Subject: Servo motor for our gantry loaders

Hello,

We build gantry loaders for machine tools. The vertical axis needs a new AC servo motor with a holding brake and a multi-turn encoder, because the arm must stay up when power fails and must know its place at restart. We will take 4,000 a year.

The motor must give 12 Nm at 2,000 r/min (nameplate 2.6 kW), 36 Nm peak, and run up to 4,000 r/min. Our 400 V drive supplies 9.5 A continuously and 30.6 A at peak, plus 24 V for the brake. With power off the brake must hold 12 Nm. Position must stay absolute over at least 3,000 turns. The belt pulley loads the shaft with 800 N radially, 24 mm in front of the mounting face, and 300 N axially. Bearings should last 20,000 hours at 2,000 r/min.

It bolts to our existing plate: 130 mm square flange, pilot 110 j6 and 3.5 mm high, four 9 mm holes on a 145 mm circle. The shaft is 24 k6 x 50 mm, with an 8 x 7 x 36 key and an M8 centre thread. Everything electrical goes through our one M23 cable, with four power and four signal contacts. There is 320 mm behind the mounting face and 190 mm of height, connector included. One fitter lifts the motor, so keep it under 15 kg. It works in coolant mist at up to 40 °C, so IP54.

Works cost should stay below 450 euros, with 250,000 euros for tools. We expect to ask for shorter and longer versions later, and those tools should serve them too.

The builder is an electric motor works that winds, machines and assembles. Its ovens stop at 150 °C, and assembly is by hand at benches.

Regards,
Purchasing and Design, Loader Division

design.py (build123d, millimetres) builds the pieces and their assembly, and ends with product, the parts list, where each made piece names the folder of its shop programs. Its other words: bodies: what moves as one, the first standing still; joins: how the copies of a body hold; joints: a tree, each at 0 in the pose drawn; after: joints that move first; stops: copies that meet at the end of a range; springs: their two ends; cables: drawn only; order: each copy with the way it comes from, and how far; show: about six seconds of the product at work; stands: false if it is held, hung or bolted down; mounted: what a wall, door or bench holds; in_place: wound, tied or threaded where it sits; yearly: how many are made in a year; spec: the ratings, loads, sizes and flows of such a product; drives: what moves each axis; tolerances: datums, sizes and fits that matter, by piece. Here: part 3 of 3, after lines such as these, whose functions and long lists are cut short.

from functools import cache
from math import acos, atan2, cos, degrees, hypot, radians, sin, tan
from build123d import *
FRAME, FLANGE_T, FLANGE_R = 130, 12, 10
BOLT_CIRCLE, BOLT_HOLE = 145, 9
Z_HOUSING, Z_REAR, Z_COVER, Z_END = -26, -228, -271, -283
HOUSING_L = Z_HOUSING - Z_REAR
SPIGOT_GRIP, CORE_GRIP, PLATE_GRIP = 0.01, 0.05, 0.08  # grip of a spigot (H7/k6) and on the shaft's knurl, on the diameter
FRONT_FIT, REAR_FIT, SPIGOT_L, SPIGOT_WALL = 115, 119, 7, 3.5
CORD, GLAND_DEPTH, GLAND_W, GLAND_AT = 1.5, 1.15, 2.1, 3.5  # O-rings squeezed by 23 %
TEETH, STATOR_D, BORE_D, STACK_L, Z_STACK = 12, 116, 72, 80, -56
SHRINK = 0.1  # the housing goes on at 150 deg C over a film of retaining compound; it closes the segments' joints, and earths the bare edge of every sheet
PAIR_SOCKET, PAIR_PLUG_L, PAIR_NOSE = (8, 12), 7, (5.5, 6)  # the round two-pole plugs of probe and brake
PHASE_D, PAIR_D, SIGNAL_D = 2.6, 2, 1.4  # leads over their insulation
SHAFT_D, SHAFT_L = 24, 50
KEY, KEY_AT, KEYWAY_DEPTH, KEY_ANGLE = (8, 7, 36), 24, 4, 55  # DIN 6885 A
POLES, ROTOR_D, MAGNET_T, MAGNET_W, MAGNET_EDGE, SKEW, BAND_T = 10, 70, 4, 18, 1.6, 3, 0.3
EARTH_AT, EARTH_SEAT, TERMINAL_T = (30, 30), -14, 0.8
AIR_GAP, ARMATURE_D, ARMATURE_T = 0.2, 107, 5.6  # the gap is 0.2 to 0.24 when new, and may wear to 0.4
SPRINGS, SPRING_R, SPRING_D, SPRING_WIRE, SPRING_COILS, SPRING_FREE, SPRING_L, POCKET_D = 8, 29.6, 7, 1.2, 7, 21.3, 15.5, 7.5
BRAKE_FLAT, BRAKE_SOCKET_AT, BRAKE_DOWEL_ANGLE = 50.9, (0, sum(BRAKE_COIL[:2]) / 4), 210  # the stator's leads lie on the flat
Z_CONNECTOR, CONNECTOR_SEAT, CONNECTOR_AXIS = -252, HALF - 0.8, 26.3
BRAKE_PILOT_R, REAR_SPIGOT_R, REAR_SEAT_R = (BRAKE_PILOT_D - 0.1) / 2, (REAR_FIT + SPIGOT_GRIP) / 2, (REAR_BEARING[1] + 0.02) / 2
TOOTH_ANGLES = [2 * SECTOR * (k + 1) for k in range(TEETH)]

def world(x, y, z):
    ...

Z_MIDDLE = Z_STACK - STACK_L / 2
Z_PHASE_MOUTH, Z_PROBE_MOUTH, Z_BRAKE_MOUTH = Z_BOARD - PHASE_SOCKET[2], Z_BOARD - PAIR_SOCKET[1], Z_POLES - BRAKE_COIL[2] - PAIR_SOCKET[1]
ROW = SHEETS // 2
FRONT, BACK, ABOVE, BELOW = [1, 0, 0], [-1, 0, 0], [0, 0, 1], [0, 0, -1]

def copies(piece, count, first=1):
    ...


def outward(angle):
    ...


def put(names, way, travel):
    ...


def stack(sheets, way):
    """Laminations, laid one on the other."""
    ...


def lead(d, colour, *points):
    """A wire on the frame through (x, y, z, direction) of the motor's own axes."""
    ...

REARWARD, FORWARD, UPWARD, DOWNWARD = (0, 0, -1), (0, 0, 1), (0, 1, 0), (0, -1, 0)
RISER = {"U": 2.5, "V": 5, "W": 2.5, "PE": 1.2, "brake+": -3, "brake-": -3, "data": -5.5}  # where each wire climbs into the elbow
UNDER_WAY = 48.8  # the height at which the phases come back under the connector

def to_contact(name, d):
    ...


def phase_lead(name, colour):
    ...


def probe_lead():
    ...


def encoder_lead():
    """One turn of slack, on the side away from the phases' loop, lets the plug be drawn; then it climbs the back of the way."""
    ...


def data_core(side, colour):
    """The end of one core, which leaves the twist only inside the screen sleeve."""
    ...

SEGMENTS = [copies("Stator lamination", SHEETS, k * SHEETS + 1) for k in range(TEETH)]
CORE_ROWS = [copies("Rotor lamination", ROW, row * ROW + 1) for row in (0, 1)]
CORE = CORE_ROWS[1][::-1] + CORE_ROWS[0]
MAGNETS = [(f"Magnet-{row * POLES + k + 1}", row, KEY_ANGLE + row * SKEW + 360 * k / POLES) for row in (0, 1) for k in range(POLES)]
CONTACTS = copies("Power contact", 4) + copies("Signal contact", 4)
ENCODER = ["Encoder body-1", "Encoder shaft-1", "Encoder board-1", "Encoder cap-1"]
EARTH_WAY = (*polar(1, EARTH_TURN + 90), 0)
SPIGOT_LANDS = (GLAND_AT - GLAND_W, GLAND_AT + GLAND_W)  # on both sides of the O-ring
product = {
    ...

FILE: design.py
    "joins": [
        *([a, b, "glue"] for sheets in (*SEGMENTS, CORE) for a, b in zip(sheets, sheets[1:])),  # bonding varnish
        [SEGMENTS[TOOTH_ANGLES.index(90)][ROW], "Ribbed housing-1", "press"],
        *([sheets[end], "Potting-1", "glue"] for sheets in SEGMENTS for end in (0, -1)),
        *([name, "Ribbed housing-1", "press"] for name in ("Front shield-1", "Rear housing-1")),  # the spigots, which their screws draw home
        *([name, "Ribbed housing-1", "press"] for name in (*copies("Stator pin", 2), *copies("Dowel", 2))), ["Dowel-3", "Front shield-1", "press"], ["Dowel-4", "Brake body-1", "press"],
        *([f"Coil-{k + 1}", f"{piece}-{2 * k + n}", "tie"] for k in range(TEETH) for piece in ("Slot liner", "End cap") for n in (1, 2)),
        *([coil, "Connection board-1", "solder"] for coil in copies("Coil", TEETH)), ["Phase socket-1", "Connection board-1", "solder"],
        *([inside, "Potting-1", "glue"] for inside in [*copies("Coil", TEETH), *copies("Phase separator", TEETH), "Connection board-1", "Temperature probe-1", "Pair socket-1", *copies("Retaining ring", 2), "Ribbed housing-1"]),
        *([sheets[end], "Shaft-1", "press"] for sheets in CORE_ROWS for end in (0, -1)),  # every sheet is pressed on the knurl
        *([name, CORE_ROWS[row][ROW // 2], "glue"] for name, row, _ in MAGNETS),  # a magnet is glued to all sheets of its row
        *(["Band-1", name, "glue"] for name in (*copies("Magnet", 2 * POLES), *copies("Balance plate", 2))),
        *([name, "Shaft-1", "press"] for name in (*copies("Balance plate", 2), "Front bearing inner-1", "Rear bearing inner-1", "Brake hub-1", "Output key-1", "Hub key-1")),
        ["Bearing circlip-1", "Shaft-1", "snap"], ["Hub circlip-1", "Shaft-1", "snap"],
        ["Brake coil-1", "Brake body-1", "glue"], ["Pair socket-2", "Brake body-1", "glue"], ["Front bearing outer-1", "Front shield-1", "press"],
        ["Encoder board-1", "Encoder body-1", "glue"], ["Encoder cap-1", "Encoder body-1", "press"],  # the encoder comes joined as its maker sells it
        ["Encoder plug-1", "Encoder board-1", "press"],  # it is pushed in and latches
        ["Rating plate-1", "Ribbed housing-1", "glue"], ["Warning label-1", "Ribbed housing-1", "glue"],
    ],
    # Rails, all from the drive's cabinet through the M23 receptacle:
    #   400 V three-phase, 9.5 A rated, 30.6 A peak: inverter -> contacts U, V, W -> 1.5 mm2 PTFE leads -> phase plug and socket -> connection board -> four coils a phase -> star point.
    #   Earth: contact PE -> 1.5 mm2 green-yellow lead -> ring terminal on a screw of its own in the rear housing -> bare joint faces -> ribbed housing -> shrink fit -> stator core.
    #   24 V, 1 A: the drive's brake output, which has the suppressor -> two signal contacts -> 0.5 mm2 leads -> round plug -> socket in the brake body, on the coil's two ends.
    #   7 to 12 V, 50 mA, with the data on the same pair: the drive's feedback input -> two signal contacts -> screened twisted pair -> plug -> encoder.
    #   That pair: 2 x 0.09 mm2, 110 ohm, lay 15 mm, foil and tinned braid of 85 %, FEP jacket for 600 V and 200 deg C.
    #   Its screen is crimped all round at both ends: M23 elbow -> screen sleeve -> braid -> screen shell -> encoder cap and body. The drive's cable has its screens on the M23 housing.
    #   The PT1000 ends in a round socket in the potting, and is read by the encoder on its plug's other two poles; the drive's I2t model guards the third phase at stall.
    #   All leads are one harness, crimped into the receptacle beforehand; each plug passes the 16 mm way.
    #   The stator's leads run straight past the brake. Their slack lets the rear end stand 110 mm off while they are plugged, and then lies in the encoder's chamber, away from all that turns.
    #   Fuses, stop button and safe torque-off are in the cabinet: they cut the inverter and the 24 V, and the springs close the brake.
    "cables": [
        phase_lead("U", "red"), phase_lead("V", "white"), phase_lead("W", "blue"),
        lead(PHASE_D, "green", (EARTH_AT[0] + 11 * EARTH_WAY[0], EARTH_AT[1] + 11 * EARTH_WAY[1], Z_REAR + EARTH_SEAT - 1.9, EARTH_WAY),
             (7, UNDER_WAY - 4.5, Z_CONNECTOR, (-0.8, 0.55, -0.25)), *to_contact("PE", PHASE_D)),
        *(lead(SIGNAL_D, colour, (side, BRAKE_SOCKET_AT[1], Z_BRAKE_MOUTH - PAIR_PLUG_L, REARWARD), (side, BRAKE_SOCKET_AT[1], Z_CONNECTOR + 2, REARWARD),
               (side, BRAKE_SOCKET_AT[1] + 5, Z_CONNECTOR + RISER[name], UPWARD), *to_contact(name, SIGNAL_D))
          for name, side, colour in (("brake+", 1, "orange"), ("brake-", -1, "black"))),
        encoder_lead(), data_core(1, "grey"), data_core(-1, "purple"),
        probe_lead(),
    ],
    "order": [
        *({"group": f"tooth {k + 1}", "steps": [*stack(sheets, FRONT), put(f"End cap-{2 * k + 1}", BACK, 6), put(f"End cap-{2 * k + 2}", FRONT, 6),
                                                *(put(f"Slot liner-{2 * k + n}", outward(TOOTH_ANGLES[k] + side), 11) for n, side in ((1, 90), (2, -90))),
                                                {"put": [f"Coil-{k + 1}"], "in_place": "wound"}]} for k, sheets in enumerate(SEGMENTS)),
        {"group": "board", "steps": [{"put": ["Connection board-1"]}, put("Phase socket-1", BACK, 4)]},

        {"group": "stator", "steps": [{"put": ["@tooth 1"]}, *(put(f"@tooth {k + 1}", outward(TOOTH_ANGLES[k] + 35), 30) for k in range(1, TEETH - 1)),  # tongue into groove
                                      put(f"@tooth {TEETH}", FRONT, STACK_L + 36), put(copies("Phase separator", TEETH), FRONT, STACK_L + 24),
                                      put("Retaining ring-1", FRONT, 22), put("Retaining ring-2", BACK, 24), put("@board", BACK, 6), put("Temperature probe-1", BACK, 12), put("Pair socket-1", BACK, 6)]},
        {"group": "core", "steps": stack(CORE, FRONT)},
        {"group": "shield", "steps": [{"put": ["Front shield-1"]}, put("Dowel-3", BACK, 12), put("Front O-ring-1", BACK, 8)]},
        {"group": "rotor", "steps": [{"put": ["Shaft-1"]}, put("Balance plate-1", BACK, 198), put("@core", BACK, 194), put("Balance plate-2", BACK, 114),
                                     *(put(name, outward(angle), 8) for name, _, angle in MAGNETS), {"put": ["Band-1"], "in_place": "wound"},
                                     put("Hub key-1", outward(KEY_ANGLE), 10), put("Brake hub-1", BACK, 75), put("Hub circlip-1", BACK, 55),
                                     put(["Rear bearing inner-1", "Rear bearing outer-1"], BACK, 22),
                                     put("Bearing retainer-1", FRONT, 85), put(["Front bearing inner-1", "Front bearing outer-1"], FRONT, 82), put("Bearing circlip-1", FRONT, 66),
                                     put("@shield", FRONT, 86), put(copies("Retainer screw", 3), BACK, 12)]},
        # A mandrel through the bore centres the disc while the plate's screws are tightened.
        {"group": "brake", "steps": [{"put": ["Brake body-1"]}, put("Dowel-4", BACK, 10), put("Brake coil-1", FRONT, 24), put("Pair socket-2", BACK, 8),
                                     put(copies("Brake spring", SPRINGS), FRONT, 18), put(copies("Brake spacer", 3), FRONT, 5),
                                     put("Armature-1", FRONT, 14), put("Friction disc-1", FRONT, 8), put("Brake plate-1", FRONT, 8), put(copies("Brake plate screw", 3), FRONT, 22)]},
        # The sleeve waits on the encoder's lead until the contacts are in; then it is pushed on its collar and crimped on the braid.
        {"group": "insert", "steps": [{"put": ["Connector insert-1"]}, put(CONTACTS, FRONT, 22), put("Screen sleeve-1", BACK, 6)]},
        {"group": "receptacle", "steps": [{"put": ["Connector elbow-1"]}, put("@insert", FRONT, 32), put("Connector foot-1", BELOW, 10)]},
        # The rear end is built, wired and its brake tried on the bench. The elbow is swivelled aside for each pair of the foot's screws.
        {"group": "rear end", "steps": [{"put": ["Rear housing-1"]}, put("Connector O-ring-1", ABOVE, 5), put("@receptacle", ABOVE, 8), put(copies("Connector screw", 4), ABOVE, 22),
                                        put("Rear O-ring-1", FRONT, 8), put("Wave spring-1", FRONT, 24), put("Bearing O-ring-1", FRONT, 14), put("Lead grommet-1", FRONT, 12),
                                        put("@brake", FRONT, 16), put(copies("Brake screw", 3), BACK, 52), put("Pair plug-2", BACK, 10),
                                        put("Earth terminal-1", BACK, 32), put("Safety washer-5", BACK, 32), put("Earth screw-1", BACK, 38)]},
        {"group": "housing", "steps": [{"put": ["Ribbed housing-1"]}, put("Dowel-1", FRONT, 8), put("Dowel-2", BACK, 8), put(copies("Stator pin", 2), ABOVE, 10)]},
        # The stator stands on a mandrel, which keeps its bore round. Its back is wetted with a retaining compound for 180 deg C, and the hot housing is lowered over it.
        {"put": ["@stator"]}, put("@housing", FRONT, 192), {"put": ["Potting-1"], "in_place": "poured"},
        # The rotor goes in between the centres of a guide, which runs through the stator and holds it off the teeth.
        put("@rotor", FRONT, 222), put(copies("Shield screw", 4), FRONT, 42), put(["Phase plug-1", "Pair plug-1"], BACK, 10),
        # The bearing finds its seat 15 mm before the joint closes and centres the brake, which is open on 24 V; then spline, spigot and dowel enter.
        # As it goes on, the stator's leads are drawn back through the grommet.
        put("@rear end", BACK, 66), put(copies("Bonded seal", 4), BACK, 40), put(copies("Housing screw", 4), BACK, 58),
        put(ENCODER, BACK, 36), put("Encoder screw-1", BACK, 52), put(copies("Tether screw", 2), BACK, 32), put(["Encoder plug-1", "Screen shell-1"], ABOVE, 10),
        put("Cover gasket-1", BACK, 10), put("Rear cover-1", BACK, 14), put(copies("Safety washer", 4), BACK, 6), put(copies("Cover screw", 4), BACK, 22),
        put("Output key-1", outward(KEY_ANGLE), 10), put(["Rating plate-1", "Warning label-1"], ABOVE, 5),
    ],
    "show": [{"move": {"brake": AIR_GAP}, "seconds": 0.4}, {"move": {"shaft": 90}, "seconds": 0.7}, {"move": {"shaft": 180}, "seconds": 0.7},
             {"move": {"shaft": 900}, "seconds": 2, "steady": True}, {"move": {"shaft": 0}, "seconds": 2}, {"move": {"brake": 0}, "seconds": 0.4}],
    # Both ends of the housing are bored in one chucking with the stator's seat, and the spigots turned in one with their bearing seats.
    "tolerances": {
        "Ribbed housing": {"features": [{"at": [(STATOR_D - SHRINK) / 2, 0, Z_MIDDLE - Z_HOUSING], "size": [-0.035, 0]},
                                        *({"at": [d / 2, 0, z], "size": "H7", "position": 0.04} for d, z in ((FRONT_FIT, -GLAND_AT), (REAR_FIT, GLAND_AT - HOUSING_L)))]},
        "Front shield": {"features": [{"at": [(FRONT_FIT + SPIGOT_GRIP) / 2, 0, Z_HOUSING - z], "size": "js6", "position": 0.02} for z in SPIGOT_LANDS]},
        "Rear housing": {"features": [{"at": [REAR_SPIGOT_R, 0, z], "size": "js6", "position": 0.02} for z in SPIGOT_LANDS]},
    },
    "stands": False, "mounted": ["Front shield-1"],
    "spec": {"size": [SHAFT_L - Z_END, FRAME, 170], "grams": 11650, "volts": 400, "watts": 2600, "ip": 54,
             "mates": [["Front shield-1", f"PCD {BOLT_CIRCLE}"], ["Shaft-1", "M8"]],
             "loads": [{"joint": "shaft", "newton_metres": 36}, {"on": "Shaft-1", "newtons": 800, "way": [0, 0, -1], "at": world(0, 0, KEY_AT)},
                       {"on": "Shaft-1", "newtons": 300, "way": BACK, "at": world(0, 0, SHAFT_L)}]},
}
